Hi, we have a buyer for a new machine: a rental firm that hires out palletizers to packhouses and bakeries, a season at a time. They want a four-axis palletizing arm on a floor-standing column: up and down, two joints in the arm and a turning wrist, with a gripper for their trays. Units are moved every few months and run by people with an hour's training. Somebody will drive the arm into its end stop at full speed, and that should cost them one cheap part. Losing air or power mustn't drop a tray. Plan on 200 a year, at €15,000 each to build without the control cabinet.

It's rated at 80 kg on the tool flange and 2,000 mm reach from the arm's first joint. The lift does 222 mm/s, and the joints 129.6, 160 and 296°/s, in order out to the wrist. It moves six trays a minute, up to 60 kg each, with about a metre of lift travel per tray and a quarter turn each way. It covers a half circle and turns a tray any way round. Stacks start on a 144 mm pallet and end at 1,700 mm, and trays must land within ±0.5 mm every time. I want 15,000 hours before any main bearing is changed. For doors and the tail lift, keep it under 2.75 m tall in transport and 850 kg. The sheds are dry, so IP40 will do.

Trays are 340 × 365 mm, 10 mm thick on 8 mm feet, with a 45 mm post in each corner, 16 mm in from the edges. Other tools must fit too, so the flange is ISO 9409-1-80-6-M8. The site gives 6 bar air, and the cabinet, a separate job, has 6 kVA. We machine, weld and assemble here. Nearby we have foundries, moulders, forgers, extruders, gear cutters, spring makers, laser and press shops, heat treaters and painters.

# The design

## What a full load at two metres does

I estimate 43 kg for the forearm and wrist, 51 kg for the upper arm with the elbow drive, and 111 kg for the carriage. At full reach the first joint then carries 785 N × 2.0 m + 422 N × 1.46 m + 500 N × 0.5 m, about 2,400 N m of tilt. The elbow carries about 1,040 N m. The lift raises 285 kg, or 2,800 N.

At 129.6°/s (2.26 rad/s) the payload alone holds ½ × 80 × (2.0 × 2.26)² = 817 J. With arms and rotor I estimate 1,300 J. That is what an end stop must swallow.

## Joints that don't hold the load up

If the arm bent in an upright plane, its first motor would hold 2,400 N m all the time. With upright joint axes the bearings take that moment and the motors only accelerate. A 1.5 kW servo through 137:1 then does, at 4.8 × 137 × 0.85 ≈ 560 N m rated. The cost aim settles this choice.

The arm hangs under the carriage's shoulder plate. Standing on top of it, with the same column, it could set a tray no lower than about 360 mm, and the pallet is at 144. Hung below, the tray's feet travel from about 100 to 1,900 mm.

## Lifting without a counterweight or a motor on top

A counterweight for the empty moving parts would add about 200 kg, past the 850 kg limit. A screw driven from the column's top needs a coarse pitch, since one of 5 mm would whip at the 2,660 rpm it takes over 2 m of length, and a coarse pitch needs a gearbox. With the same gearbox and motor on top, 104 + 185 mm, the 2,490 mm column grows to 2,779 mm, too tall for the doors.

So the motor rides on the carriage, and its pinion climbs a fixed rack. A 1.5 kW servo through 40:1 onto a 30 mm pitch radius gives 4.8 × 40 × 0.94 / 0.03 = 6,000 N. A 750 W motor would give 3,000 N and leave 200 N for friction and acceleration. At 222 mm/s the motor turns at 2,830 rpm. Its 8 N m brake holds 10.7 kN. The gearbox sits on a slotted plate that jack screws push toward the rack, so backlash can be set again after hard use.

## Column and guides

The column is S355 tube, 220 × 220 × 20 mm. Its wall gives every M8 rail screw 14 mm of engaged thread. Its length is a sum: 1,800 of stroke, 326 over the carriage's bellows frames, and 92 at each end for shut bellows and buffers, 2,310 mm in all.

Four size 30 roller blocks stand in rows 186 mm apart. With the arm at 45° a block bears about (1,700 + 600 + 1,700) N m / (2 × 0.186 m) = 10.8 kN, the 600 being weight ahead of the rails. Life is (48.1 / (1.2 × 10.8))^(10/3) × 100 km ≈ 7,900 km, or 22,000 h at one metre every 10 s. Wider rows would help, but each millimetre costs stroke or height.

The carriage's side plates, 40 mm thick, neck down to 79 mm to clear the swinging arm. An arm out to the side loads them with ±2,400 / 0.27 = 8.9 kN. At 139 mm of lever that makes ±30 MPa in the neck, reversed by a swing from side to side, so the curve is 40 mm in radius and free of welds. Beside it, at the weld of a stop buffer's seat, I estimate 1,440 N m × 45 mm / (5.4 × 10⁶ mm⁴) = ±12 MPa. Such a weld stands about ±15 for 5.4 million trays (15,000 h at six a minute), and on plates of 20 mm it would bear ±24.

The same swing loads each bolt of the base plate with ±2,400 / (2 × 0.31) = 3.9 kN, 76 mm from the column's corner. Over 150 mm of width that makes ±13 MPa at the column's weld, as the plate is 30 mm thick. At 20 mm it would be ±29, and this weld stands about ±26 for as many trays.

## Flat steel arms

Both arms are S355 tube, 130 × 60 × 10 mm, with a second moment of 1.62 × 10⁶ mm⁴. Stress at the shoulder is 2,400 N m / 54 cm³ = 44 MPa. Sag decides the material: 785 × 2,000³ / (3 × 210,000 × 1.62 × 10⁶) ≈ 6 mm in steel, and three times that in aluminium. A deeper tube would sag less and weigh more on every moving axis. The 6 mm stays open: set-down points taught under load cancel it for one tray weight only, so the control must correct the height for others.

## Elbow and wrist

The elbow's 750 W servo stands 310 mm back on the arm. A belt of 26 to 36 teeth and a 126:1 hollow reducer make 174:1 and 326 N m rated, with a 980 N m peak. The offset frees the joint's centre for the cables. At 160°/s the motor runs at 4,650 of its 6,000 rpm, with less than rated torque.

The wrist is a 400 W servo on a 50:1 strain wave unit, good for 39 N m. A slip ring and an air swivel round the flange let it turn ±360° without winding up hoses. Main bearings allow 3,430 N m at the shoulder and 1,660 at the elbow.

## Hitting the stops

Two degrees past its range, the upper arm meets an aluminium crush tube 165 mm from its axis. Full motor torque presses with 1,660 / 0.165 = 10 kN, which leaves the tube whole. It folds at 36 kN over 40 mm, 1,440 J against the estimated 1,300. The drive is set to cut out at the jump in current on impact, since a motor that pushed on at 10 kN would add 400 J. The elbow's tube takes 552 J against about 470, and its drive is set alike, since its motor would add 190 J. A folded tube is unscrewed and replaced. The lift, being slow, has polyurethane buffers and two limit switches.

## A gripper that shuts past centre

One 25 mm air cylinder turns a cam that moves both jaws 20 mm. Shut, the cam stands 5° past centre, so a load on a jaw presses the piston against its end, and a spring keeps it there. Toes 12 mm long reach under the tray, and pins beside the posts stop it from sliding. Plate, jaws and legs are aluminium: the plate alone would weigh 7 kg more in steel, out of the payload. The gripper comes to about 9 kg, leaving 71 kg for the tray.

## Making 200 a year

Cast columns and arms would need patterns and cores for each. At 200 a year, sawn tube and laser-cut plate welded together serve better. The base plate and the side plates, too thick for most lasers, are flame-cut, and the side plates milled round their edges. Welding bends tube and plate, so the pads for rails, rack and joints go on with spare stock. They are milled from one datum after stress relief. Joint rings and adapters are turned, with bearing and seal seats bored in one set-up where they share an axis. The elbow and wrist covers are 1.5 mm bent sheet. Motors, reducers, guides, rack, belt and chain are bought in standard sizes, and the bellows are made to order.

## Lines, assembly and service

Cables and two air hoses enter low on the column's back, climb inside it, and cross to the carriage in a chain of 105 mm bend radius, 10 mm clear of a side plate. Those for elbow and wrist pass through the solid root of the upper arm, and the wrist's go on down the elbow's hollow shaft. The forearm clamps them 700 mm out, so they twist over a long length. Soft foam packs the gaps round the cables in the grommets, as IP40 needs.

The cap comes off so that the blocks slide onto the rails from above. Carriage, shoulder drive, upper arm, lift drive and forearm follow, then harness, bellows and gripper. Guide blocks are greased through holes in the carriage's front. A connector under the elbow cover parts the harness, so a new belt passes over it. Two lifting points of 1 t each serve for moving.

## Check against the brief

- Reach: met, 950 + 1,050 = 2,000 mm. 80 kg: within the bearing ratings, 2,400 of 3,430 N m at the shoulder, 1,040 of 1,660 at the elbow, and the wrist's 258 up to 320 mm off centre; the weldments are to be tested.
- Speeds: met by the gearing, with the elbow's motor at 4,650 of 6,000 rpm and the others at 2,960 or less of 3,000. Trays of 60 kg: missed for most goods, since only 43 mm is free above the tray's plate. At 1 kg a litre, 60 kg of food stands about 480 mm high on it and takes legs 440 mm longer, but past 200 mm they no longer reach 1,700 mm. Before release the buyer must say how high a 60 kg tray stands, and legs and column must be lengthened to suit, with the lift's lower stop and switch raised to keep the legs off the floor. Six trays a minute: to be tested. A loaded quarter turn at full reach takes at least 1.4 s, a metre of lift 4.5 s.
- Half circle: met, 200°. Any tray direction: met, ±360°.
- Stacks from 144 to 1,700 mm: met, 100 to 1,900 mm.
- ±0.5 mm: missed along the jaws, as the tray pins' 0.5 mm of play on each side takes all of it. The pins must centre the tray; then to be tested with trays of one weight. Each kilogram changes the sag by 0.08 mm, so 6 kg more would use up the tolerance, and each weight needs its own set-down height.
- 15,000 h: met for the guides by calculation, 22,000 h; reducers and motors to be worked out from their makers' ratings and tested.
- Transport height: met, 2,490 of 2,750 mm. At work the shoulder motor rises to about 2,560 mm. A column for 480 mm of food would be 240 mm taller, 2,730 in all, to be checked once the buyer has given the height.
- Mass: met, about 770 of 850 kg as drawn. The taller column, at 140 kg a metre with rails and rack, and the longer legs would bring it to about 810 kg, so it must then be weighed.
- IP40, full-speed stops, and holding a tray without air or power: to be tested. A shoulder stop brakes with 36 kN × 0.165 m = 5,900 N m; the share borne by the elbow's reducer, whose peak is 1,030, must be worked out first.
- Flange: met, six M8 on 80 mm. Tray outline: met, the legs shut to 340.5 mm. 6 bar: met, the cylinder's rating. 6 kVA: to be tested; the motors total 4.15 kW.
- €15,000: not costed. Upright joints, standard servos and welded tube serve it, but quotes must be summed before release.
- Moves: four M20 anchors must hold it at each site, as at full reach the load and arms tip it over the plinth's front edge with about 2,700 N m, against 1,400 from the rest of its weight. An hour's training: to be tried with the cabinet.

Weak spots: the fatigue margin of the welds beside the side plates' necks and at the column's foot rests on my estimates, so they are tested first. If one cracks, a loaded arm can come down: before release they must pass a test for 5.4 million trays. The wrist has no brake and can turn when power is off, so it needs a braked servo. Shoulder and elbow rely on the drives for their limits, and need limit switches. The gripper fits this one tray. Most braked servos of these ratings are longer, so fewer makers can supply them.

The model that follows doesn't yet have the longer legs and column, nor the raised lower stop and switch, the centring pins, the wrist's brake and the joints' switches.

design.py (build123d, millimetres) builds the pieces and their assembly, and ends with product, the parts list, where each made piece names the folder of its shop programs. Its other words: bodies: what moves as one, the first standing still; joins: how the copies of a body hold; joints: a tree, each at 0 in the pose drawn; stops: copies that meet at the end of a range; loops: pins that close a linkage; couples: gears, screws, belts and cables; springs: their two ends; cables: drawn only; order: each copy with the way it comes from, and how far; show: about six seconds of the product at work; stands: false if it is held, hung or bolted down; mounted: what a wall, door or bench holds; along: threaded on before the wire is fixed; slings: cloth or cord fast to two bodies; yearly: how many are made in a year; spec: the ratings, loads, sizes and flows of such a product; drives: what moves each axis; tools: tool points with their payload; unit: two parts of one bought reducer or screw. Part 1 of 5:

FILE: design.py
"""Four-axis column palletizer: lift, shoulder, elbow and wrist, with a two-jaw tray gripper."""

import math
from functools import cache
from typing import NamedTuple

from build123d import *


UP, DOWN, FORE, AFT, LEFT, RIGHT = (0, 0, 1), (0, 0, -1), (1, 0, 0), (-1, 0, 0), (0, 1, 0), (0, -1, 0)
ON_FLOOR, HANGING = (Align.CENTER, Align.CENTER, Align.MIN), (Align.CENTER, Align.CENTER, Align.MAX)
PITCH = {3: 0.5, 4: 0.7, 5: 0.8, 6: 1, 8: 1.25, 10: 1.5, 12: 1.75, 16: 2, 20: 2.5}
CLEAR = {3: 3.4, 4: 4.5, 5: 5.5, 6: 6.6, 8: 9, 10: 11, 12: 13.5, 20: 22}
TAP_DRILL = {3: 2.5, 4: 3.3, 5: 4.2, 6: 5, 8: 6.8, 10: 8.5, 12: 10.2, 16: 14, 20: 17.5}
HEAD = {3: 5.5, 4: 7, 5: 8.5, 6: 10, 8: 13, 10: 16, 12: 18, 20: 30}
BUTTON = {3: 5.7, 4: 7.6, 5: 9.5, 6: 10.5, 8: 14, 10: 17.5}
COUNTERBORE = {3: 6.5, 4: 8, 5: 10, 6: 11, 8: 14, 10: 17.5}
WASHER = {6: (6.4, 12, 1.6), 8: (8.4, 16, 1.6), 20: (21, 37, 3)}
SLIP, LEAD_IN, DOWEL, DOWEL_PRESS, BULKHEAD_HOLE, DRILL_POINT, GROMMET_BEAD = 0.04, 0.5, 8, 7.98, 12.4, 0.3, 0.7


class Holes(NamedTuple):
    """Holes of one kind: their mouths, the way the drill goes, and how they are finished."""
    points: list
    way: tuple
    d: float
    depth: float
    kind: str = "plain"
    blind: bool = False
    head: tuple = ()
    sink: float = 0
    pitch: float = 0


class Window(NamedTuple):
    """An opening with round corners; its length lies along `along`."""
    centre: tuple
    way: tuple
    length: float
    width: float
    radius: float
    depth: float
    along: tuple = FORE


class Servo(NamedTuple):
    """A flange servo: its shaft points to -z, its sockets to -x."""
    side: float
    flange: float
    length: float
    cap: tuple
    circle: float
    screw: int
    spigot: tuple
    shaft: tuple
    key: tuple
    rotor: float
    brake: float
    socket: tuple


class CrushBuffer(NamedTuple):
    """An aluminium tube on a stud, which folds over its stroke at a steady force in kN."""
    d: float
    length: float
    wall: float
    stud: int
    stud_l: float
    force: float
    stroke: float


def clearance(points, way, size, depth, counterbore=0, sunk=False):
    return Holes(points, way, CLEAR[size], depth, head=(COUNTERBORE[size], counterbore) if counterbore else (), sink=2.25 * size * sunk)


def tapped(points, way, size, depth, blind=False, pitch=0):
    return Holes(points, way, size, depth, "tap", blind, pitch=pitch or PITCH[size])


def reamed(points, way, d, depth, blind=False):
    return Holes(points, way, d, depth, "ream", blind)


def bore(centre, way, d, depth):
    return Window(centre, way, d, d, d / 2, depth, LEFT if way[0] else FORE)


def polar(r, angle):
    return r * math.cos(math.radians(angle)), r * math.sin(math.radians(angle))


def circle(d, count, first=0):
    return [polar(d / 2, first + 360 * k / count) for k in range(count)]


def corners(x, y, centre=(0, 0)):
    return [(centre[0] + i * x, centre[1] + j * y) for i in (1, -1) for j in (1, -1)]


def level(z, points):
    return [(x, y, z) for x, y in points]


def fourfold(*spots):
    """Holes given as (bolt circle, angle), mirrored about both axes."""
    return [p for d, angle in spots for p in corners(*polar(d / 2, angle))]


def radial(d, angle, z):
    """The mouth and the way of a hole that goes into a round face toward its axis."""
    return [(*polar(d / 2, angle), z)], (*polar(-1, angle), 0)


def cos(angle):
    return math.cos(math.radians(angle))


def tan(angle):
    return math.tan(math.radians(angle))


# ---- Axes
UPPER_ARM, FOREARM, SHOULDER_X = 950, 1050, 390
STROKE, SHOULDER_RANGE, ELBOW_RANGE, WRIST_RANGE = 1800, 100, 145, 360
SWITCH_TRIP, OVERTRAVEL, SQUEEZE = 2, 6, 10  # past each end of the stroke: the switches trip, the buffers meet, and the buffers give
SWING_OVERTRAVEL = 2  # degrees past their ranges at which shoulder and elbow meet their buffers
LIFT_AT, SHOULDER_AT, ELBOW_AT, WRIST_AT = 550, -24.5, -101.5, -54
LIFT_RATIO, SHOULDER_RATIO, ELBOW_RATIO, WRIST_RATIO = 40, 137, 126, 50  # gearing

# ---- Plinth and base
PLINTH_X, PLINTH_Y, PLINTH_H = 520, 570, 140
PLINTH_TOP_T, PLINTH_WALL, PLINTH_FLOOR_T, PLINTH_RIB_Y, PLINTH_VENT = 25, 10, 12, 110, 40  # inside of the plinth
ANCHORS, ANCHOR_CAP, ANCHOR_CAP_RIB = corners(224, 249), (46, 8), 0.6  # M20 floor anchors, reached beside the base plate through holes with flush caps
BASE, BASE_T, BASE_R, BASE_BOLT_AT, BASE_DRAIN, FOOT, FOOT_T = 390, 30, 20, 155, 60, 80, 5
BASE_BOLTS = corners(BASE_BOLT_AT, BASE_BOLT_AT)  # a bolt in every corner
BASE_TONGUE = (215, 140)  # how far it reaches and its width; it carries the lower buffers in front of the bellows
BASE_TOP = PLINTH_H + FOOT_T + BASE_T
GUSSET_OUTLINE, GUSSET_T, GUSSET_X = [(0, 0), (58, 0), (58, 14), (16, 250), (0, 250)], 10, (-80, 20)

# ---- Column; its heights count from the base plate
COLUMN, COLUMN_R, COLUMN_H = 220, 30, 2310
COLUMN_WALL = 20  # hot-finished hollow section 220 x 220 x 20, 120 kg a metre, with corners of 1.5 walls
FACE = COLUMN / 2
CAP_BACK, CAP_FRONT, CAP_W, CAP_T = -112, 169, 234, 5
CAP_LUG, CAP_SCREW_Y = (130, 30, 10), (50, -50)  # the cap comes off, so that the guide blocks slide on from above; its lug is screwed from under the bellows
EYE_Z, EYE_LINK, EXIT_AT, EXIT_D = 1690, (66, 44, 9), (27, 1275), 60
SPARE_HOLES = corners(53, 25, (-3, 430))
PANEL_W, PANEL_H, PANEL_T, PANEL_Z, PANEL_WINDOW = 170, 205, 4, 118, (144, 174)
PANEL_SCREWS = corners(79, 95)

# ---- Guide and rack under the bellows
PAD_T, RAIL_PAD_W, DATUM_PAD_W, RACK_PAD_W = 5, 30, 35, 30
PAD_BAR, DATUM_PAD_BAR = 10, 12  # the pads as they are welded on: their stock takes up the column's bow
RAIL_LIP, LIP_CHAMFER = 3, 1  # one rail and its blocks lie against a lip; the other is aligned to them
RAIL_Y, RAIL_W, RAIL_H, RAIL_Z, RAIL_PITCH = 76, 28, 28, 5, 40  # size 30 roller rail; it runs on to both end frames, so that the bellows' hooks never leave it
RAIL_L, RAIL_WAIST, RAIL_OVERHANG = COLUMN_H - 2 * RAIL_Z, 0.72, 15
RAIL_SCREWS, RAIL_PAD_L = range(30, RAIL_L, RAIL_PITCH), RAIL_L - 2 * RAIL_OVERHANG
BLOCK_W, BLOCK_L, BLOCK_BODY, BLOCK_H, BLOCK_GAP, BLOCK_SCREW = 60, 131.8, 93, 45, 6, (30, 20)  # long size 30 roller block
# Each block has an elbow in its inner end, and a long nipple that is screwed in and greased through the carriage's front
BLOCK_PORT_Z, GREASE_ELBOW, GREASE_ELBOW_REACH, BLOCK_NIPPLE_L, NIPPLE_HOLE = 35.5, (18, 11, 11), 13, 40, 20
MODULE, PINION_TEETH, RACK_TEETH, RACK, RACK_BACK, RACK_Z = 3, 20, 212, 29, 45, 105
RACK_L = RACK_TEETH * MODULE * math.pi
RACK_HOLE_Y, RACK_SCREWS, RACK_DOWELS = RACK_BACK - 9, [62 + 125 * k for k in range(16)], (25, 1973)
PINION_R, PINION_W, PINION_HUB, PINION_RECESS, PINION_X = MODULE * PINION_TEETH / 2, 30, (46, 10), (42, 9), 116
PINION_Y = RACK_BACK - RACK + MODULE - PINION_R
END_WASHER = (40, 3)
FELT_Z, FELT_AXLE, FELT_STUD = -192, (12, 17), 10  # a felt pinion greases the rack, fed through its axle
SWITCH, SWITCH_EYE, SWITCH_Y, SWITCH_SCREWS = (40, 10, 9), 15, -52, (-12, 4)  # they sense the guide blocks' steel bodies, 2 away
LEAD_Y, LEAD_BACK, LEAD_HOLE = -48, 42, 10
BUFFER_D, BUFFER_H, FOOT_BUFFERS, TOP_BUFFERS, STOP_BLOCK = 25, 30, [(196, 45), (196, -45)], [(131, -28), (131, 0)], (34, 54, 30)
STOP_BLOCK_Y = sum(y for _, y in TOP_BUFFERS) / 2

# ---- Bellows; the upper one runs all the way down to the carriage, and few, deep pleats let both close into the column's length
BELLOWS_ROOM, PLEAT, FOLDS, FABRIC, CUFF_T = (146, 93), 35, 31, 0.22, 1
BELLOWS_X, BELLOWS_Y = (inside + PLEAT for inside in BELLOWS_ROOM)
CLOTH = 1.2
STIFFENER_T, HOOK_EVERY, HOOK_X = 0.5, 4, (127.5, 131)  # every fold has a stiffener; only those that hook into the rails' waists are drawn
# A shut fold stacks eight layers at its corners, and an open one spans its two pleats less 8
BELLOWS_CLOSED, BELLOWS_OPEN = math.ceil(FOLDS * (8 * FABRIC + STIFFENER_T)) + 2 * CUFF_T, FOLDS * (2 * PLEAT - 8) + 2 * CUFF_T
FRAME_OPENING, FRAME_T = tuple(inside - 0.5 for inside in BELLOWS_ROOM), 3
FRAME_SCREWS, CARRIAGE_FRAME_SCREW_X = [(157, y) for y in (-90, -25, 25, 90)], (122, 168)
END_ROOM = FRAME_T + BELLOWS_CLOSED + SQUEEZE + OVERTRAVEL  # what each end of the column keeps beyond the stroke

# ---- Carriage; its heights count from the top of the shoulder plate
CARRIAGE_X, CARRIAGE_T, CARRIAGE_W, SIDE_T = BELLOWS_X + 3, 20, 230, 40
CARRIAGE_FRONT, SIDE_OUT = CARRIAGE_X + CARRIAGE_T, CARRIAGE_W / 2 + SIDE_T
SHELF_T, SHELF_W, SHELF_NOSE, SHELF_R, SHELF_CABLE = 25, 250, 116, 70, (CARRIAGE_FRONT + 30, 48)
SPOT_FACE, SHELF_LOCK = 1.5, [(85, 100), (85, -100)]  # machined faces, and taps for the transport lock
GAP_TOP = FRAME_T - SHELF_T  # the bellows end on a frame above and a frame below the side plates
GAP_BOTTOM = GAP_TOP - (COLUMN_H - STROKE - 2 * END_ROOM)
SIDE_BOTTOM, LOWEST = GAP_BOTTOM + FRAME_T, END_ROOM - GAP_BOTTOM
CARRIAGE_H, CARRIAGE_Z = LOWEST - BUFFER_H - OVERTRAVEL, BASE_TOP + LOWEST + LIFT_AT
BLOCK_INSET = math.ceil(BLOCK_L / 2) + 1  # the two rows of blocks stand as far apart as the frames allow
BLOCK_Z = (-SHELF_T - BLOCK_INSET, SIDE_BOTTOM + BLOCK_INSET)
SWITCH_ENDS = [(z + way * (BLOCK_BODY / 2 + SWITCH_TRIP + SWITCH_EYE), way) for z, way in ((LOWEST + BLOCK_Z[1], -1), (LOWEST + STROKE + BLOCK_Z[0], 1))]
BLOCK_PAD_L, BLOCK_PAD_T, BLOCK_PAD_Z, BLOCK_PAD_BAR = 280, CARRIAGE_X - FACE - PAD_T - BLOCK_H, sum(BLOCK_Z) / 2, (65, 30)
BLOCK_LIP, NIPPLE_OFFSET = BLOCK_PAD_BAR[1] - BLOCK_PAD_T, (BLOCK_Z[0] - BLOCK_Z[1] - BLOCK_L - GREASE_ELBOW[2]) / 2
# A side plate's neck is bent to and fro as the arm swings; its wide curve stays free of welds
SIDE_BACK, SIDE_STOP_X, SIDE_JACK_X, SIDE_TIP_X, SIDE_NECK_Z, SIDE_NECK_R = 104, 211, CARRIAGE_FRONT + 16, 375, -104, 40
SIDE_OUTLINE = [(SIDE_BACK, SIDE_BOTTOM), (SIDE_JACK_X, SIDE_BOTTOM), (SIDE_JACK_X, -240), (SIDE_STOP_X, -200), (SIDE_STOP_X, SIDE_NECK_Z), (280, SIDE_NECK_Z), (SIDE_TIP_X, -52),
                (SIDE_TIP_X, -SHELF_T), (SIDE_BACK, -SHELF_T)]
SIDE_PORT, SIDE_PLUGS = (143, BLOCK_PAD_Z), [(130, -124), (130, -236)]  # a plugged port, to see the grease on the rail, and plugged taps for a central greasing block
LUG_T, LUG_TOP = 20, COLUMN_H - STOP_BLOCK[2] - BUFFER_H - (LOWEST + STROKE + OVERTRAVEL)
LUG_OUTLINE = [(CARRIAGE_X, -45), (CARRIAGE_X, -135), (146, -135), (119, -95), (119, LUG_TOP), (143, LUG_TOP), (143, -45)]  # upper stops
SIGHT_BLOCK, SIGHT_AT = (28, 12, 12), (101, 26)
DRIVE_Z, ADJUSTER_W, ADJUSTER_H, ADJUSTER_T, ADJUSTER_SCREWS, ADJUSTER_PLAY = -278, 210, 124, 10, corners(88, 50), 2  # backlash adjuster
GEARBOX_COLLAR = PINION_X + PINION_W + PINION_HUB[1] - CARRIAGE_FRONT - ADJUSTER_T
GEARBOX_SIDE, GEARBOX_L, GEARBOX_CIRCLE, GEARBOX_NOSE, GEARBOX_SHAFT, GEARBOX_FLANGE = 110, 104, 130, (64, -GEARBOX_COLLAR - 4), 32, 12
PINION_KEY, PINION_KEY_Z, GEARBOX_BEARING, GEARBOX_BEARING_Z = (10, 8, 28), GEARBOX_COLLAR - 15, (40, 55, 16), (GEARBOX_COLLAR + 6, -10)

# ---- Cable chain and its brackets
CHAIN_W, CHAIN_T, CHAIN_R, CHAIN_Y, CHAIN_SIDE, CHAIN_WALL = 125, 38, 105, -227.5, 12, 5
CHAIN_FIXED_X, CHAIN_FIXED_TOP, CHAIN_MOVING_TOP, CHAIN_BEND_Z = -45, 1430, 92, 765
CHAIN_SCREW_Y = [CHAIN_Y + s * (CHAIN_W - CHAIN_SIDE) / 2 for s in (1, -1)]
CHAIN_END_L, CHAIN_SCREW_DROP, CHAIN_OUTLET = (30, 72), 14, (97, 36, 42)
BRACKET_EDGE = -305
FIXED_T, FIXED_Z, FIXED_H, FIXED_FOOT, FIXED_LIP, FIXED_SCREWS = 4, 1390, 175, 58, 30, (42, (45, 150))
FIXED_X = CHAIN_FIXED_X - CHAIN_T / 2 - FIXED_T
PORT_AT, PORT_D, PORT_FRAME, PORT_OPENING, PORT_SCREW, PORT_GLAND = (-228, 84), 56, (105, 100, 12), (72, 68), (44, 42), (-205, 153)
MOVING_T, MOVING_H, MOVING_INNER, MOVING_FOOT, MOVING_LIP, MOVING_SCREWS = 4, 110, -75, (48, 42), (70, 36), (27, (-87, -109))
MOVING_X = CHAIN_FIXED_X + 2 * CHAIN_R + CHAIN_T / 2

# ---- Connector panel
BIG_SOCKET, SMALL_SOCKET = ((0, 56), 130), ((24, 2), 70)  # centre and screw spacing of a 24B and a 6B bulkhead housing
SOCKET_ROWS, SOCKET_H, AIR_INLETS = 32, 28, [(-46, -4), (-46, -58)]
HATCH_AT, HATCH, HATCH_OPENING, HATCH_SCREW = (26, -58), (80, 56, 2), (58, 42), 35
BOARD, BOARD_POSTS, BOARD_LIFT, BOARD_OUTLET = (54, 38, 1.6), corners(23, 14), 10, (0, -12)  # encoder battery board

# ---- Earth: a ring lug on a bare spot inside the column, on the shoulder plate and on the floor of each arm
EARTH_LUG, COLUMN_EARTH_Z, CARRIAGE_EARTH, FOREARM_EARTH_Y = (10, 1, 18), 160, (CARRIAGE_FRONT + 8 - SHOULDER_X, -56), -28

# ---- Servos: flanges, spigots and shafts are the standard 130, 80 and 60 ones; most braked servos of these ratings are longer
SHOULDER_SERVO = Servo(130, 12, 122, (84, 26), 145, 8, (110, 5), (22, 50), (6, 6, 32), 62, 22, (58, 40, 26, 52))
LIFT_SERVO = SHOULDER_SERVO._replace(length=165, cap=(84, 20), brake=36, socket=(58, 60, 26, 62))
ELBOW_SERVO = Servo(80, 9, 66, (66, 16), 90, 6, (70, 3), (19, 35), (6, 6, 22), 40, 14, (44, 22, 8, 50))
WRIST_SERVO = Servo(60, 7, 62, (52, 16), 70, 5, (50, 3), (14, 30), (5, 5, 16), 30, 0, (36, 18, 8, 24))
PLUG_L, MOTOR_BEARING_W = 20, 7
END_SHIELDS, SERVO_RIBS, TIE_SCREW_R = (0.12, 0.1), (0.4, 0.6, 0.8), 54  # shares of the frame: two end shields, and grooves on each side of a plain band

# ---- Arms; x runs along each from its root axis, z = 0 is its top
ARM_W, ARM_H, ARM_R, END_PLATE_T = 130, 60, 15, 3
ARM_WALL = 10
ARM_ROOM, END_SCREW_Y = ARM_H - 2 * ARM_WALL, (ARM_W - ARM_WALL) / 2
# Each arm begins with a solid block, which the joint's bolts clamp. Its end is hollowed to the tube's walls and butt welded to them
SHOULDER_ROOT, ELBOW_ROOT, ROOT_BAR_H, ROOT_NECK, POCKET_R = (-90, 85), (-75, 75), 65, 15, 6
ROOT_R = 12  # the largest edge that is rounded in one cut; the weld is blended from it to the tube's
UPPER_ENDS, FORE_ENDS = (SHOULDER_ROOT[1], 1047), (ELBOW_ROOT[1], 1130)
PASSAGE_D, PASSAGE_CHAMFER, TAIL_POCKET, ELBOW_PASSAGE_END, ELBOW_WELL = 34, 1, (70, 24), -18, 24  # the harness's way through the blocks
SEAT_PAD_T, SEAT_PAD_PLATE, SEAT_PAD_W, SEAT_PAD_RELIEF = 4, 8, 104, 6  # a welded pad under each arm's tip is milled flat for the next joint
TAIL_SLOT = (60, 30)
CLAMP_X, CLAMP, CLAMP_OPENING = (-76, 700), (16, 56, 39), (48, 26)  # the forearm's clamp leaves the harness 0.9 m in which to twist
PLUG_SCREW_X, FORE_PLUG_X = 120, 158  # plugged taps for the user's hose clips
OVAL_X, OVAL, OVAL_OPENING, OVAL_SCREW = 215, (60, 30, 2), (32, 20), 23
AIR_ELBOWS, AIR_ELBOW_H, CABLE_HOLE = [(350, 37), (350, -37)], 26, (506, 45)
SERVICE_X, SERVICE, SERVICE_WINDOW, SERVICE_SCREWS = 804, (64, 102, 2), (48, 76), corners(25, 45)
SIGNAL_SOCKET, AIR_OUTLET, VALVE_X, VALVE, VALVE_SCREWS = (-11, -14), (-11, 22), 13, (16, 64, 28), (-24, 24)
COVER_T, COVER_RELIEF, ELBOW_COVER_X, ELBOW_COVER, COVER_TAB, COVER_SCREW = 1.5, 0.5, 923, (206, 92, 25), (16, 54), (112.5, 16)
WRIST_COVER_X, WRIST_COVER_PLAY, WRIST_COVER_SCREWS, WRIST_WINDOW = 960, 0.5, [(973, 44), (973, -44)], (982, 1108, 98)
GREASE_PORT, GREASE_DUCT = 5, 3  # each reducer's grease room has a nipple and, opposite, a plug that vents it

# ---- Shoulder joint
SHOULDER_CASE, SHOULDER_L, SHOULDER_SPIGOT, SHOULDER_CIRCLE = ((221, 16), (192, 48), (178, 76)), 80, 122, 204
SHOULDER_OUTPUT, SHOULDER_BOLTS, SHOULDER_DOWEL, SHOULDER_PILOT, SHOULDER_BEARING = 140, fourfold((116, 28), (84, 64)), (-42, 0), 40, (132, 166, 16)
SHOULDER_PAD_D, SHOULDER_PAD_T, SHOULDER_DOWEL_L, PAD_PILOT_H, PAD_SPIGOT = 134, 8, 24, 3, (30, 4)
SHOULDER_SEAL, SHOULDER_SEAL_Z, SHOULDER_O_RING, SHOULDER_BEARING_Z, INPUT_GEAR_L, SEAT_DEPTH = (35, 55, 8), -2, 126, (-24, -68), 72, 5
SHOULDER_PORT_Z, SHOULDER_PORT_ANGLES = -38, (45, 225)
UPPER_Z = CARRIAGE_Z - SHELF_T + SPOT_FACE - SHOULDER_L - SHOULDER_PAD_T
# A crush buffer stands on a mitred seat at the edge of each side plate, square to the arm where it meets it
# It stays whole under the motor's peak torque, folds under the 1,300 J of the rated load at full reach and speed, and is then renewed
SHOULDER_STOP, SHOULDER_STOP_R, BUFFER_SEAT = SHOULDER_RANGE + SWING_OVERTRAVEL, 165, (50, 100)
SHOULDER_BUFFER = CrushBuffer(50, 66, 2.5, 10, 14, 36, 40)
# The seat is welded on below the neck, and its back is relieved over the curve; both its ends are alike, so that it serves either side
# The relief begins 19 from the seat's middle and rises at 21 degrees from the back; the outer corners, which the round buffer leaves free, are cut off
BUFFER_SEAT_DROP, BUFFER_SEAT_CORNER, BUFFER_SEAT_RELIEF = (BUFFER_SEAT[1] - SHOULDER_BUFFER.d) / 2, 14, (19, 21)
BUFFER_SEAT_T = (SHOULDER_X - SIDE_STOP_X + SHOULDER_STOP_R * cos(SHOULDER_STOP)) / cos(SHOULDER_STOP - 90) - ARM_W / 2 - SHOULDER_BUFFER.length

# ---- Elbow joint
BELT_PITCH, BELT_W, BELT_T, BELT_SPAN, PULLEY_TEETH, PULLEY_W, PULLEY_Z = 5, 15, 1.7, 310, (26, 36), 22, -35  # HTD 775-5M
ELBOW_MOTOR_X = UPPER_ARM - BELT_SPAN
MOTOR_PLATE, MOTOR_PLATE_SCREWS, MOTOR_PLATE_PLAY, MOTOR_SLOT = (190, 100, 8), corners(70, 38), 10, (60, 52)  # the play lets the belt over its pulley's flange
JACK_BLOCK, JACK_X, JACK_Z, PULLEY_WINDOW = (8, 40, 18), 749, 5, (896, 990, 76)
ACCESS_X, ACCESS, ACCESS_WINDOW, ACCESS_SCREW = 662, (116, 62, 1.5), (84, 50), 50  # under the motor's pulley, to lift the belt on and try its tension
BELT_GUARD_X, BELT_GUARD, BELT_GUARD_SCREWS = (600, 724, 864), (63, 37.5, 2), [(740, 0), (775, 0)]  # where its sides begin, where its floor begins, and its end
RISER_AT, RISER_SLOT = (842, 35.5), (32, 12)  # the harness leaves the tube on each side of the belt guard
LID_X, LID, LID_HOLE, LID_SCREWS = 940, (124, 84, 2), 36, [(996, 20), (996, -20)]
CONNECTOR_X, CONNECTOR, CONNECTOR_SCREWS, LINE_Z = 898, (36, 72, 20), [(-11, 31), (-11, -31)], 17  # the harness parts here, so that a new belt passes over it
RING_D, RING_T, RING_BOSS, RING_PORT_Z, RING_DUCT_R, RING_PAD_L = 160, 14, (70, 41), 9.5, 45, 170
# The hollow input shaft is located by a bearing close under its pulley; its hardened foot floats in a needle bearing in the reducer's carrier
# A lip seal at each end keeps the grease from the belt and from the shaft's bore. Heights count from the ring's underside
ELBOW_BEARING, ELBOW_SEAL, PULLEY_BEARING_Z, CIRCLIP_IN, CIRCLIP_OUT = (35, 55, 10), (40, 55, 7), 26, (58, 1.9), (33, 1.5)
FOOT_BEARING, FOOT_SEAL, FOOT_BEARING_Z, FOOT_SEAL_Z = (35, 42, 12), (35, 42, 4), -35, -40
HOLLOW_BORE, HOLLOW_KEY, HOLLOW_GEAR, HOLLOW_GEAR_Z = 27, (6, 4, 16), 44, (-22, -10)
RING_PULLEY_Z = RING_T + SEAT_PAD_T + ARM_H + PULLEY_Z
ELBOW_FLANGE, ELBOW_BODY, ELBOW_L, ELBOW_SPIGOT, ELBOW_CIRCLE = 18, (130, 50), 54, 110, 144
ELBOW_OUTPUT, ELBOW_BOLTS, ELBOW_DOWEL, ELBOW_PILOT, ELBOW_MAIN_BEARING = 110, fourfold((88, 35), (88, 65)), (-44, 0), 50, (102, 124, 12)
ELBOW_O_RING, ELBOW_BEARING_Z, ELBOW_DOWEL_L, PULLEY_HUB = 118, (-15, -46), 20, 13
ELBOW_PAD_T, GUARD, GUARD_COLLAR, GUARD_O_RING_Z = 6, (22, 25), (34, 3), 10
ELBOW_DROP = ARM_H + SEAT_PAD_T + RING_T + ELBOW_L + ELBOW_PAD_T
GUARD_L, GUARD_TAIL, GUARD_SEAT = ELBOW_DROP - ELBOW_PAD_T - 6, ELBOW_PAD_T + (ARM_H - PASSAGE_D) / 2 + 1, GUARD[1] + 0.2
RING_CLIP_Z = PULLEY_BEARING_Z + ELBOW_BEARING[2]
SPACER = (35.1, 39, RING_PULLEY_Z - RING_CLIP_Z)
# The pin is stout, and stands well out from the axis, to take the 470 J of the rated load at full speed
ELBOW_STOP, STOP_RADIUS, STOP_PIN, STOP_SLEEVE = ELBOW_RANGE + SWING_OVERTRAVEL, 125, (30, 44), (34, 34)
# The sleeved pin meets a crush buffer on each bevelled end of a bar under the upper arm
ELBOW_BUFFER, ELBOW_BUFFER_Z = CrushBuffer(40, 40, 2, 8, 12, 23, 24), 28
STOP_BAR, STOP_BAR_X, STOP_BAR_BACK = (40, ELBOW_DROP - ARM_H - ELBOW_BUFFER_Z + ELBOW_BUFFER.d // 2), -136, STOP_SLEEVE[0] / 2 + ELBOW_BUFFER.length
STOP_BAR_HALF = STOP_BAR_X * tan(ELBOW_STOP) + STOP_BAR_BACK / cos(ELBOW_STOP)

# ---- Wrist
ADAPTER_D, ADAPTER_T, ADAPTER_ROOM, ADAPTER_PAD_L, WRIST_SEAL = 110, 10, 40, 116, (14, 26, 6)
ADAPTER_BOSS = (80, ADAPTER_T + SEAT_PAD_T + ARM_WALL + 1)
WAVE_CASE, WAVE_L, WAVE_SPIGOT, WAVE_NOSE, WAVE_OUTPUT, WAVE_PILOT, WAVE_BEARING = (110, 22), 32, (76, 2), (86, 3), 76, 20, (78, 92, 8)
WAVE_CIRCLE, WAVE_OUT_CIRCLE, WAVE_O_RING, WAVE_BEARING_Z, GENERATOR_END = 100, 36, 84, -20, -13
WAVE_SPLINE, WAVE_CUP_Z = 64, -19
WAVE_SCREWS, ADAPTER_SCREWS = circle(WAVE_CIRCLE, 6), fourfold((WAVE_CIRCLE, 30))
SWIVEL_L, SWIVEL_RING, SWIVEL_NECK, SWIVEL_ROTOR, SWIVEL_PLAY = 40, (106, 25), (94, 32), 64, 0.4
SLIP_RING, SLIP_RING_PINS, SLIP_RING_PIN_D = (84, 6.5), circle(96, 2), 4  # the diameter at which rotor and stator part, their height, and the pins that keep the stator still
FLANGE_D, FLANGE_T, FLANGE_L, TOOL_CIRCLE, TOOL_RECESS = 100, 11, 48, 80, (50, 6)  # ISO 9409-1-80-6-M8: 100 h8 outside, 50 H7 recess, 8 H7 pin hole
BARB_WELL = (22, 18)  # the barbs lie below the floor of the recess
# The rotor's lead leaves its underside through a boss, which enters a hole in the flange's shoulder and drives the rotor
LEAD_AT, LEAD_BOSS = polar(37.5, 240), (6, 4)
SWIVEL_O_RING, O_RING_Z, O_RING_GROOVE = 3, (22.5, 32.5, 42.5), (69.4, 3.8)  # the rings stand in the housing, squeezed 10%, and the steel rotor turns in them
AIR_GROOVE, AIR_DUCT, AIR_PORT_R = (68, 2.5), 2.5, 5
AIR_WAYS = {27.5: (150, 120), 37.5: (210, 300)}  # height of the groove: angles of its inlet and outlet; the first shuts the jaws, the second opens them
TOOL_DROP = ARM_H + SEAT_PAD_T + ADAPTER_T + WAVE_L + FLANGE_L
HOSE_HOLES, HOSE_HOLE = [(950, 40), (950, -40), (950, 0)], 12

# ---- Tray, which belongs to the cell: a plate with a post at each corner. It stands on feet 8 high
TRAY, TRAY_T, TRAY_POST, TRAY_POST_INSET = (340, 365), 10, 45, 16

# ---- Gripper; z = 0 is the tool face and the jaws are open
# One cam drives both jaws. It shuts 5 degrees past centre, so that a load on a jaw presses the piston against its end, with or without air
GRIPPER, HUB_NECK, HUB_BORE = (420, 270, 12), 28, 19
CAM_SLOT_X, CAM_LOCK, CAM_TURN, CAM_SLOT_PLAY = 67, 5, 45, 0.1
CAM_OPEN = CAM_LOCK - CAM_TURN
CAM_HALF, CAM_R, CAM_T, CAM_Z, CAM_LIP, CAM_BOLT_HOLE = [(84, -52), (84, 78)], 17, 8, -26, 34, 16
CAM_BEARING, CAM_PRESS, CAM_CLIP, FOLLOWER = (25, 37, 7), 0.03, (23.9, 1.2), (16, 11)
FOLLOWER_X = CAM_SLOT_X / cos(CAM_OPEN)
LEG_X = TRAY[0] / 2 + FOLLOWER_X - CAM_SLOT_X
LEG_Y, LEG, LEG_TOP, LEG_TOE, TOE_CHAMFER, LEG_REBATE, LEG_PLAY, LEG_SCREWS = 107, (16, 56, 96), -14, (12, 6), 2, 3, 0.4, (-9, 9)
TRAY_PIN_PLAY, TRAY_PIN_L, TRAY_PIN_NOSE = 0.5, 32, (8, 5)  # a pin on each leg goes in beside a post, and keeps the tray from sliding along the jaws
TRAY_PIN_D = 2 * (TRAY[1] / 2 - TRAY_POST_INSET - TRAY_POST - TRAY_PIN_PLAY - LEG_Y)
TRAY_PIN_Z = LEG_TOE[1] - LEG[2] + TRAY_T + TRAY_PIN_D / 2 + 4
MINI_RAIL, MINI_RAIL_AT, MINI_RAIL_SCREWS = (95, 15, 10), (151.5, 40), (-40, 0, 40)  # size 15 miniature rail
MINI_BLOCK, MINI_BLOCK_X, MINI_BLOCK_SCREW = (58.8, 32, 16), -34, 12.5  # a jaw's x counts from the inner face of its legs
JAW_T, JAW_Z, JAW_TAIL = 12, -GRIPPER[2] - MINI_BLOCK[2], FOLLOWER_X - LEG_X
JAW_HALF = [(JAW_TAIL - 10, 10), (-64, 24), (-54, 58), (-28, 62), (-28, 96), (-12, 124), (LEG_REBATE, 124)]
CYLINDER, CYLINDER_BORE, CYLINDER_ROOM, PISTON_STROKE, PISTON_X, PISTON_T, ROD_D = (92, 42, 20), 25, (34, 16), 40, 24, 12, 10
CYLINDER_BACK, CYLINDER_L, CYLINDER_EYE, CYLINDER_PORTS, CYLINDER_SWITCH = 12, 124, (20, 12), (22, 94), (56, 5, 6)
PORT_BOSS, THROTTLE, THROTTLE_OUTLET = (8, 6), (10, 20), (9, 17)  # a throttle in each port meters the air out, and sets the jaws' speed
POST_D, JOURNAL, CRANK_POST_H = 16, (10, 12.4), 5
PIVOT_POST_H, CYLINDER_Z = CRANK_POST_H - CAM_Z - GRIPPER[2], CAM_Z - CRANK_POST_H - JOURNAL[1] / 2
CRANK_R, CRANK_AT, SPRING_POST_AT, SPRING_ANCHOR = PISTON_STROKE / 2 / cos(90 - CAM_TURN / 2), -77, 60, (-130, 100)
CYLINDER_AT = CRANK_AT + CAM_TURN / 2 + 90
CYLINDER_PIVOT = tuple(a - b for a, b in zip(polar(CRANK_R, CRANK_AT), polar(CYLINDER_L, CYLINDER_AT)))
# The spring draws the cam into its lock, with 18 N there and 39 N when the jaws are open. Its lengths count over its hooks, which pass over the posts into a groove
SPRING_D, SPRING_WIRE, SPRING_COILS, SPRING_FREE, SPRING_POST_D, SPRING_GROOVE = 18, 1.8, 40, 107, 13, (10, 2.4)
HOOK_REACH = SPRING_GROOVE[0] / 2 + SPRING_WIRE
SPRING_L = math.dist(polar(CRANK_R, SPRING_POST_AT), SPRING_ANCHOR) + 2 * HOOK_REACH
TRAY_SENSOR, TRAY_SENSOR_AT, TRAY_SENSOR_SCREW = (32, 12, 20), (40, -116), 12
LEAD_OPENING, LEAD_CHANNEL = 12, (80, 4, 5)  # the slip ring's lead is bedded in silicone in a channel under the plate, clear of the cam

# ---- Holes and openings of each piece, in its own coordinates
PLINTH_TOP_HOLES = [tapped(level(PLINTH_TOP_T, BASE_BOLTS), DOWN, 20, PLINTH_TOP_T)]
BASE_BOLT_HOLES = clearance(level(BASE_T, BASE_BOLTS), DOWN, 20, BASE_T)
BASE_TAPS = [tapped(level(BASE_T, FRAME_SCREWS), DOWN, 3, 8, True), tapped(level(BASE_T, FOOT_BUFFERS), DOWN, 8, 16, True)]
CAP_SCREW_HOLES = clearance([(FACE, y, COLUMN_H - CAP_LUG[1] / 2) for y in CAP_SCREW_Y], AFT, 6, COLUMN_WALL)
CAP_HOLES, CAP_LUG_TAPS = [tapped(level(CAP_T, FRAME_SCREWS), DOWN, 3, CAP_T)], tapped([(y, 0, CAP_LUG[2]) for y in CAP_SCREW_Y], DOWN, 6, CAP_LUG[2])
STOP_BLOCK_TAP = tapped([(x - FACE, y - STOP_BLOCK_Y, 0) for x, y in TOP_BUFFERS], UP, 8, 15, True)
LEAD_HOLES = Holes([(FACE, LEAD_Y, z + way * LEAD_BACK) for z, way in SWITCH_ENDS], AFT, LEAD_HOLE, COLUMN_WALL)
COLUMN_EARTH_TAP = tapped([(FACE - COLUMN_WALL, 0, COLUMN_EARTH_Z)], FORE, 5, 10, True)
CARRIAGE_EARTH_TAP = tapped([(*CARRIAGE_EARTH, SHELF_T)], DOWN, 5, 10, True)
UPPER_EARTH_TAP, FORE_EARTH_TAP = (tapped([(*p, -ARM_H)], UP, 5, ARM_WALL) for p in ((CABLE_HOLE[0], 0), (SERVICE_X, FOREARM_EARTH_Y)))
EYE_HOLES = [tapped([(0, s * FACE, EYE_Z)], (0, -s, 0), 16, COLUMN_WALL) for s in (-1, 1)]
COLUMN_HOLES = [
    tapped([(FACE, y, RAIL_Z + z) for y in (RAIL_Y, -RAIL_Y) for z in RAIL_SCREWS], AFT, 8, COLUMN_WALL),
    tapped([(FACE, RACK_HOLE_Y, RACK_Z + z) for z in RACK_SCREWS], AFT, 8, COLUMN_WALL),
    reamed([(FACE, RACK_HOLE_Y, RACK_Z + z) for z in RACK_DOWELS], AFT, DOWEL_PRESS, 12, True),
    tapped([(FACE, SWITCH_Y, z - way * dz) for z, way in SWITCH_ENDS for dz in SWITCH_SCREWS], AFT, 3, 8, True),
    tapped([(-FACE, y, PANEL_Z + z) for y, z in PANEL_SCREWS], FORE, 5, 10, True),
    tapped([(FIXED_X + FIXED_SCREWS[0], -FACE, FIXED_Z - BASE_TOP + z) for z in FIXED_SCREWS[1]], LEFT, 8, COLUMN_WALL),
    tapped([(x, -FACE, z) for x, z in SPARE_HOLES], LEFT, 8, 11, True),
    CAP_SCREW_HOLES, LEAD_HOLES, COLUMN_EARTH_TAP, *EYE_HOLES]
COLUMN_WINDOWS = [Window((-FACE, 0, PANEL_Z), FORE, *PANEL_WINDOW, 12, COLUMN_WALL, LEFT), bore((EXIT_AT[0], -FACE, EXIT_AT[1]), LEFT, EXIT_D, COLUMN_WALL)]
RAIL_PAD_HOLES = [clearance([(x, 0, PAD_T) for x in RAIL_SCREWS], DOWN, 8, PAD_T)]
RACK_PAD_Y = RACK_BACK + 1 - RACK_PAD_W / 2
RACK_PAD_HOLES = [clearance([(x, RACK_PAD_Y - RACK_HOLE_Y, PAD_T) for x in (*RACK_SCREWS, *RACK_DOWELS)], DOWN, 8, PAD_T)]
RAIL_HOLES = clearance([(x, 0, RAIL_H) for x in RAIL_SCREWS], DOWN, 8, RAIL_H, 12)
BLOCK_TAPS = tapped(level(BLOCK_H, corners(*BLOCK_SCREW)), DOWN, 8, 10)
BLOCK_PORT = tapped([(BLOCK_L / 2, 0, BLOCK_PORT_Z)], AFT, 6, 7, pitch=0.75)
GREASE_ELBOW_TAP = tapped([(GREASE_ELBOW_REACH, 0, GREASE_ELBOW[2] / 2)], AFT, 8, 8, pitch=1)
RACK_HOLES = clearance([(x, -RACK_HOLE_Y, RACK) for x in RACK_SCREWS], DOWN, 8, RACK, 9)
RACK_DOWEL_HOLES = reamed([(x, -RACK_HOLE_Y, RACK) for x in RACK_DOWELS], DOWN, DOWEL, RACK)
SWITCH_HOLES = clearance([(x, 0, SWITCH[2]) for x in SWITCH_SCREWS], DOWN, 3, SWITCH[2], 3.5)
END_FRAME_HOLES = clearance(level(FRAME_T, FRAME_SCREWS), DOWN, 3, FRAME_T, sunk=True)
CARRIAGE_FRAME_HOLES = clearance([(x, s * (SIDE_OUT - SIDE_T / 2), FRAME_T) for x in CARRIAGE_FRAME_SCREW_X for s in (1, -1)], DOWN, 4, FRAME_T, sunk=True)
BLOCK_SCREW_HOLES = clearance([(*p, CARRIAGE_T) for y in (RAIL_Y, -RAIL_Y) for z in BLOCK_Z for p in corners(*BLOCK_SCREW[::-1], (y, z))], DOWN, 8, CARRIAGE_T, 13)
NIPPLE_HOLES = Holes(level(CARRIAGE_T, corners(RAIL_Y, NIPPLE_OFFSET, (0, BLOCK_PAD_Z))), DOWN, NIPPLE_HOLE, CARRIAGE_T)
FELT_TAP = tapped([(PINION_Y, FELT_Z, CARRIAGE_T)], DOWN, 10, CARRIAGE_T, pitch=1)
CARRIAGE_HOLES = [BLOCK_SCREW_HOLES, NIPPLE_HOLES, FELT_TAP, tapped([(y, DRIVE_Z + z, CARRIAGE_T) for y, z in ADJUSTER_SCREWS], DOWN, 8, CARRIAGE_T)]
BLOCK_PAD_HOLES = [clearance([(*p, BLOCK_PAD_T) for z in BLOCK_Z for p in corners(*BLOCK_SCREW, (z - BLOCK_PAD_Z, 0))], DOWN, 8, BLOCK_PAD_T),
                   Holes([(s * NIPPLE_OFFSET, 0, BLOCK_PAD_T) for s in (1, -1)], DOWN, NIPPLE_HOLE, BLOCK_PAD_T)]
JACK_SCREW_AT = CARRIAGE_FRONT + ADJUSTER_T / 2, DRIVE_Z
SIDE_HOLES = [tapped(level(SIDE_T, [JACK_SCREW_AT]), DOWN, 8, SIDE_T), tapped(level(SIDE_T, [SIDE_PORT]), DOWN, 16, SIDE_T, pitch=1.5),              # Either face may be the outer one, so both have the plugs' taps, and the jack screw's thread is relieved from both
              *[holes for z, way in ((SIDE_T, DOWN), (0, UP)) for holes in (tapped(level(z, SIDE_PLUGS), way, 5, 10, True), clearance(level(z, [JACK_SCREW_AT]), way, 8, 10))],
              *[tapped([(x, z, SIDE_T / 2) for x in CARRIAGE_FRAME_SCREW_X], way, 4, 10, True) for z, way in ((-SHELF_T, RIGHT), (SIDE_BOTTOM, LEFT))]]
BUFFER_SEAT_TAP = tapped([(0, s * BUFFER_SEAT_DROP, 0) for s in (1, -1)], DOWN, SHOULDER_BUFFER.stud, BUFFER_SEAT_T + 2)
SHOULDER_CASE_HOLES = clearance(level(SHELF_T, circle(SHOULDER_CIRCLE, 12)), DOWN, 10, SHELF_T, 11)
SHELF_TAPS = [tapped(level(SHELF_T, SHELF_LOCK), DOWN, 8, SHELF_T), tapped([(MOVING_X + MOVING_SCREWS[0] - SHOULDER_X, y, SHELF_T) for y in MOVING_SCREWS[1]], DOWN, 6, SHELF_T)]
SHELF_HOLES = [SHOULDER_CASE_HOLES, tapped(level(SHELF_T, circle(SHOULDER_SERVO.circle, 4, 45)), DOWN, 8, SHELF_T), CARRIAGE_EARTH_TAP, *SHELF_TAPS]
SHELF_FACES = [Window((0, 0, SHELF_T), DOWN, SHOULDER_SERVO.side + 4, SHOULDER_SERVO.side + 4, 9, SPOT_FACE), bore((0, 0, 0), UP, SHOULDER_CASE[0][0] + 4, SPOT_FACE)]
SHELF_SEATS = [bore((0, 0, SHELF_T), DOWN, SHOULDER_SERVO.spigot[0], SHELF_T), bore((0, 0, 0), UP, SHOULDER_SPIGOT, SPOT_FACE + 4)]
ADJUSTER_HOLES = clearance([(PINION_Y + y, z, 0) for y, z in circle(GEARBOX_CIRCLE, 4, 45)], UP, 8, ADJUSTER_T, sunk=True)
ADJUSTER_SEAT = bore((PINION_Y, 0, ADJUSTER_T), DOWN, GEARBOX_NOSE[0] + 4, ADJUSTER_T)
GEARBOX_TAPS = [tapped(level(0, circle(GEARBOX_CIRCLE, 4, 45)), UP, 8, GEARBOX_FLANGE), tapped(level(GEARBOX_L, circle(LIFT_SERVO.circle, 4, 45)), DOWN, 8, 18)]
GEARBOX_SHAFT_END = PINION_X + PINION_RECESS[1] + 0.5 - CARRIAGE_FRONT - ADJUSTER_T
GEARBOX_SHAFT_TAP = tapped([(0, 0, GEARBOX_SHAFT_END)], UP, 10, 22)
CHAIN_TAPS = tapped([(-CHAIN_T / 2, y - CHAIN_Y, -CHAIN_SCREW_DROP) for y in CHAIN_SCREW_Y], FORE, 5, 16)
FIXED_FOOT_HOLES = clearance([(-FACE - FIXED_T, z, FIXED_SCREWS[0]) for z in FIXED_SCREWS[1]], FORE, 8, FIXED_T)
FIXED_CHAIN_HOLES = clearance([(y, CHAIN_FIXED_TOP - CHAIN_SCREW_DROP - FIXED_Z, 0) for y in CHAIN_SCREW_Y], UP, 5, FIXED_T)
FIXED_TAPS = [tapped(level(0, corners(*PORT_SCREW, PORT_AT)), UP, 4, FIXED_T)]
PORT_FRAME_HOLES = clearance(level(PORT_FRAME[2], corners(*PORT_SCREW)), DOWN, 4, PORT_FRAME[2])
MOVING_FOOT_HOLES = clearance([(y, MOVING_T, MOVING_SCREWS[0]) for y in MOVING_SCREWS[1]], RIGHT, 6, MOVING_T)
MOVING_CHAIN_HOLES = clearance([(y, CHAIN_MOVING_TOP - CHAIN_SCREW_DROP, MOVING_T) for y in CHAIN_SCREW_Y], DOWN, 5, MOVING_T)
PANEL_SCREW_HOLES = clearance(level(PANEL_T, PANEL_SCREWS), DOWN, 5, PANEL_T)
PANEL_TAPS = [tapped(level(PANEL_T, [p for at, span in (BIG_SOCKET, SMALL_SOCKET) for p in corners(span / 2, SOCKET_ROWS / 2, at)]
                           + [(HATCH_AT[0] + s * HATCH_SCREW, HATCH_AT[1]) for s in (1, -1)]), DOWN, 4, PANEL_T)]
HATCH_HOLES = clearance([(s * HATCH_SCREW, 0, HATCH[2]) for s in (1, -1)], DOWN, 4, HATCH[2])
HATCH_POSTS = reamed(level(HATCH[2], BOARD_POSTS), DOWN, 4.2, HATCH[2])
BOARD_HOLES = Holes(level(BOARD[2], BOARD_POSTS), DOWN, 3.2, BOARD[2])
SHOULDER_CASE_TAPS = tapped(level(0, circle(SHOULDER_CIRCLE, 12)), DOWN, 10, SHOULDER_CASE[0][1])
SHOULDER_PORTS = [tapped(*radial(SHOULDER_CASE[1][0], angle, SHOULDER_PORT_Z), GREASE_PORT, 10) for angle in SHOULDER_PORT_ANGLES]
SHOULDER_DUCTS = [Holes(port.points, port.way, GREASE_DUCT, (SHOULDER_CASE[1][0] - SHOULDER_BEARING[1]) / 2 + 8) for port in SHOULDER_PORTS]
SHOULDER_OUTPUT_HOLES = [tapped(level(-SHOULDER_L, SHOULDER_BOLTS), UP, 12, 26), reamed(level(-SHOULDER_L, [SHOULDER_DOWEL]), UP, DOWEL + SLIP, 10)]
SHOULDER_PAD_HOLES = [clearance(level(SHOULDER_PAD_T, SHOULDER_BOLTS), DOWN, 12, SHOULDER_PAD_T), reamed(level(SHOULDER_PAD_T, [SHOULDER_DOWEL]), DOWN, DOWEL_PRESS, SHOULDER_PAD_T)]
# Of the elbow reducer's sixteen screws, those under the arm's flat pass the ring and go on into the tube
RING_SCREWS, CASE_SCREWS = ([p for p in circle(ELBOW_CIRCLE, 16, 360 / 32) if (abs(p[1]) < ARM_W / 2 - ARM_R) == under] for under in (True, False))
RING_SCREW_HOLES, ELBOW_CASE_HOLES = (clearance(level(-ELBOW_FLANGE, spots), UP, 8, ELBOW_FLANGE) for spots in (RING_SCREWS, CASE_SCREWS))
ELBOW_OUTPUT_HOLES = [tapped(level(-ELBOW_L, ELBOW_BOLTS), UP, 10, 17), reamed(level(-ELBOW_L, [ELBOW_DOWEL]), UP, DOWEL + SLIP, 10)]

ELBOW_PAD_HOLES = [clearance(level(ELBOW_PAD_T, ELBOW_BOLTS), DOWN, 10, ELBOW_PAD_T), reamed(level(ELBOW_PAD_T, [ELBOW_DOWEL]), DOWN, DOWEL_PRESS, ELBOW_PAD_T)]
SHAFT_TAPS = {servo: [tapped([(0, 0, -servo.shaft[1])], UP, size, 2.7 * size)] for servo, size in ((SHOULDER_SERVO, 6), (WRIST_SERVO, 5))}
PULLEY_TAP = tapped([(-17, 0, PULLEY_W + PULLEY_HUB / 2)], FORE, 5, 9)
RING_HOLES = [tapped(level(0, CASE_SCREWS), UP, 8, RING_T), clearance(level(0, RING_SCREWS), UP, 8, RING_T)]
RING_PORTS = [tapped(*radial(RING_D, angle, RING_PORT_Z), GREASE_PORT, 10, True) for angle in (90, 270)]
RING_DUCTS = [*[Holes(port.points, port.way, GREASE_DUCT, RING_D / 2 - RING_DUCT_R, blind=True) for port in RING_PORTS],
              Holes([(0, s * RING_DUCT_R, SEAT_DEPTH) for s in (1, -1)], UP, GREASE_DUCT + 1, RING_PORT_Z - SEAT_DEPTH + 1, blind=True)]
STOP_BAR_TAPS = [tapped([(x, s * y, ELBOW_BUFFER_Z + ARM_H - ELBOW_DROP)], (*polar(1, s * (ELBOW_STOP + 90)), 0), ELBOW_BUFFER.stud, ELBOW_BUFFER.stud_l + 2, True)
                 for s in (1, -1) for x, y in [map(sum, zip(polar(STOP_RADIUS, ELBOW_STOP), polar(STOP_BAR_BACK, ELBOW_STOP + 90)))]]
COVER_SCREWS = corners(*COVER_SCREW)
SHOULDER_BOLT_HOLES = clearance(level(-ARM_H, SHOULDER_BOLTS), UP, 12, ARM_H)
ELBOW_BOLT_HOLES = clearance(level(-ARM_H, ELBOW_BOLTS), UP, 10, ARM_H)
CLAMP_HOLES = [clearance([(x, 0, -ARM_H)], UP, 5, ARM_WALL) for x in CLAMP_X]
CLAMP_TAP = tapped([(0, 0, 0)], UP, 5, (ARM_ROOM - CLAMP_OPENING[1]) / 2)
BELT_GUARD_HOLES, BELT_GUARD_TAPS = clearance(level(-ARM_H, BELT_GUARD_SCREWS), UP, 3, ARM_WALL), tapped(level(0, BELT_GUARD_SCREWS), UP, 3, BELT_GUARD[2])
LID_FIXINGS = [(CONNECTOR_X + x, y) for x, y in CONNECTOR_SCREWS]
LID_HOLES, CONNECTOR_HOLES = clearance(level(LID[2], LID_SCREWS), DOWN, 4, LID[2]), clearance(level(CONNECTOR[2], CONNECTOR_SCREWS), DOWN, 4, CONNECTOR[2], 12)
ADAPTER_SCREW_HOLES, SWIVEL_SCREW_HOLES = (clearance([(FOREARM + x, y, ARM_WALL - ARM_H) for x, y in spots], DOWN, 5, ARM_WALL) for spots in (ADAPTER_SCREWS, WAVE_SCREWS))
TAIL_TAPS, END_TAPS = (tapped([(x, s * END_SCREW_Y, -ARM_H / 2) for s in (1, -1)], way, 4, 10, True) for x, way in ((SHOULDER_ROOT[0], FORE), (UPPER_ENDS[1], AFT)))
SHOULDER_ROOT_HOLES = [SHOULDER_BOLT_HOLES, reamed(level(0, [SHOULDER_DOWEL]), DOWN, DOWEL + SLIP, (ARM_H - PASSAGE_D) / 2 + 1), CLAMP_HOLES[0], TAIL_TAPS]
ELBOW_ROOT_HOLES = [ELBOW_BOLT_HOLES, reamed(level(0, [ELBOW_DOWEL]), DOWN, DOWEL + SLIP, 12, True)]
SHOULDER_NECK, ELBOW_NECK = (Window((end, 0, -ARM_H / 2), AFT, ARM_W - 2 * ARM_WALL, ARM_ROOM, POCKET_R, ROOT_NECK, LEFT) for _, end in (SHOULDER_ROOT, ELBOW_ROOT))
CLAMP_POCKET = Window((SHOULDER_ROOT[0], 0, -ARM_H / 2), FORE, TAIL_POCKET[0], ARM_ROOM, POCKET_R, TAIL_POCKET[1], LEFT)
SHOULDER_PASSAGE, ELBOW_PASSAGE = (bore((end - ROOT_NECK, 0, -ARM_H / 2), AFT, PASSAGE_D, end - ROOT_NECK - to) for end, to in (
    (SHOULDER_ROOT[1], SHOULDER_ROOT[0] + TAIL_POCKET[1]), (ELBOW_ROOT[1], ELBOW_PASSAGE_END)))
PASSAGE_MOUTH = bore((SHOULDER_ROOT[0] + TAIL_POCKET[1], 0, -ARM_H / 2), FORE, PASSAGE_D, SHOULDER_PASSAGE.depth)
SHOULDER_ROOT_SEAT, ELBOW_ROOT_SEAT = (bore((0, 0, 0), DOWN, PAD_SPIGOT[0], depth) for depth in (PAD_SPIGOT[1] + 1, ELBOW_WELL))
RING_SEAT, ADAPTER_SEAT = (bore((x, 0, -ARM_H), UP, d, ARM_WALL) for x, d in ((UPPER_ARM, RING_BOSS[0]), (FOREARM, ADAPTER_BOSS[0])))
RING_PAD_HOLES, ADAPTER_PAD_HOLES = (clearance(level(0, spots), UP, size, SEAT_PAD_T) for spots, size in ((RING_SCREWS, 8), (ADAPTER_SCREWS + WAVE_SCREWS, 5)))
UPPER_HOLES = [
    tapped([(UPPER_ARM + x, y, -ARM_H) for x, y in RING_SCREWS], UP, 8, ARM_WALL),
    tapped([(ACCESS_X + s * ACCESS_SCREW, 0, -ARM_H) for s in (1, -1)], UP, 4, ARM_WALL),
    tapped([(PLUG_SCREW_X, 0, 0)], DOWN, 6, ARM_WALL),
    tapped([(OVAL_X + s * OVAL_SCREW, -ARM_W / 2, -ARM_H / 2) for s in (1, -1)], LEFT, 4, ARM_WALL),
    tapped(level(0, AIR_ELBOWS), DOWN, 12, ARM_WALL, pitch=1.5),
    tapped([(ELBOW_MOTOR_X + x, y, 0) for x, y in MOTOR_PLATE_SCREWS], DOWN, 8, ARM_WALL),
    tapped(level(0, [(ELBOW_COVER_X + x, y) for x, y in COVER_SCREWS] + LID_SCREWS + LID_FIXINGS), DOWN, 4, ARM_WALL),
    UPPER_EARTH_TAP, BELT_GUARD_HOLES, END_TAPS]
UPPER_WINDOWS = [
    bore((CABLE_HOLE[0], 0, 0), DOWN, CABLE_HOLE[1], ARM_WALL),
    Window((ELBOW_MOTOR_X, 0, 0), DOWN, *MOTOR_SLOT, MOTOR_SLOT[1] / 2, ARM_WALL),
    *[Window((RISER_AT[0], s * RISER_AT[1], 0), DOWN, *RISER_SLOT, RISER_SLOT[1] / 2, ARM_WALL) for s in (1, -1)],
    Window((sum(PULLEY_WINDOW[:2]) / 2, 0, 0), DOWN, PULLEY_WINDOW[1] - PULLEY_WINDOW[0], PULLEY_WINDOW[2], 20, ARM_WALL),
    Window((ACCESS_X, 0, -ARM_H), UP, *ACCESS_WINDOW, ACCESS_WINDOW[1] / 2, ARM_WALL),
    Window((OVAL_X, -ARM_W / 2, -ARM_H / 2), LEFT, *OVAL_OPENING, OVAL_OPENING[1] / 2, ARM_WALL)]
FORE_HOLES = [
    clearance([(FOREARM + x, y, -ARM_H) for x, y in ADAPTER_SCREWS + WAVE_SCREWS], UP, 5, ARM_WALL),
    FORE_EARTH_TAP, CLAMP_HOLES[1],
    tapped([(FORE_PLUG_X, 0, 0)], DOWN, 6, ARM_WALL),
    tapped(level(0, [(SERVICE_X + x, y) for x, y in SERVICE_SCREWS] + WRIST_COVER_SCREWS), DOWN, 4, ARM_WALL),
    Holes(level(-ARM_H, HOSE_HOLES), UP, HOSE_HOLE, ARM_WALL)]
FORE_WINDOWS = [
    Window((SERVICE_X, 0, 0), DOWN, *SERVICE_WINDOW, 6, ARM_WALL),
    Window((sum(WRIST_WINDOW[:2]) / 2, 0, 0), DOWN, WRIST_WINDOW[1] - WRIST_WINDOW[0], WRIST_WINDOW[2], 6, ARM_WALL),
    bore((STOP_RADIUS, 0, 0), DOWN, STOP_PIN[0] + 0.4, ARM_WALL)]
END_PLATE_HOLES = clearance([(s * END_SCREW_Y, 0, END_PLATE_T) for s in (1, -1)], DOWN, 4, END_PLATE_T)
ACCESS_HOLES = clearance([(s * ACCESS_SCREW, 0, ACCESS[2]) for s in (1, -1)], DOWN, 4, ACCESS[2])
OVAL_HOLES = clearance([(s * OVAL_SCREW, 0, OVAL[2]) for s in (1, -1)], DOWN, 4, OVAL[2])
MOTOR_PLATE_TAPS = tapped(level(MOTOR_PLATE[2], circle(ELBOW_SERVO.circle, 4, 45)), DOWN, 6, MOTOR_PLATE[2])
MOTOR_PLATE_SEAT = bore((0, 0, MOTOR_PLATE[2]), DOWN, ELBOW_SERVO.spigot[0], MOTOR_PLATE[2])
JACK_HOLES = [tapped([(0, JACK_Z, JACK_BLOCK[0])], DOWN, 5, JACK_BLOCK[0])]
ELBOW_COVER_HOLES = clearance(level(COVER_T, COVER_SCREWS), DOWN, 4, COVER_T)
WRIST_COVER_HOLES = clearance(level(COVER_T, WRIST_COVER_SCREWS), DOWN, 4, COVER_T)
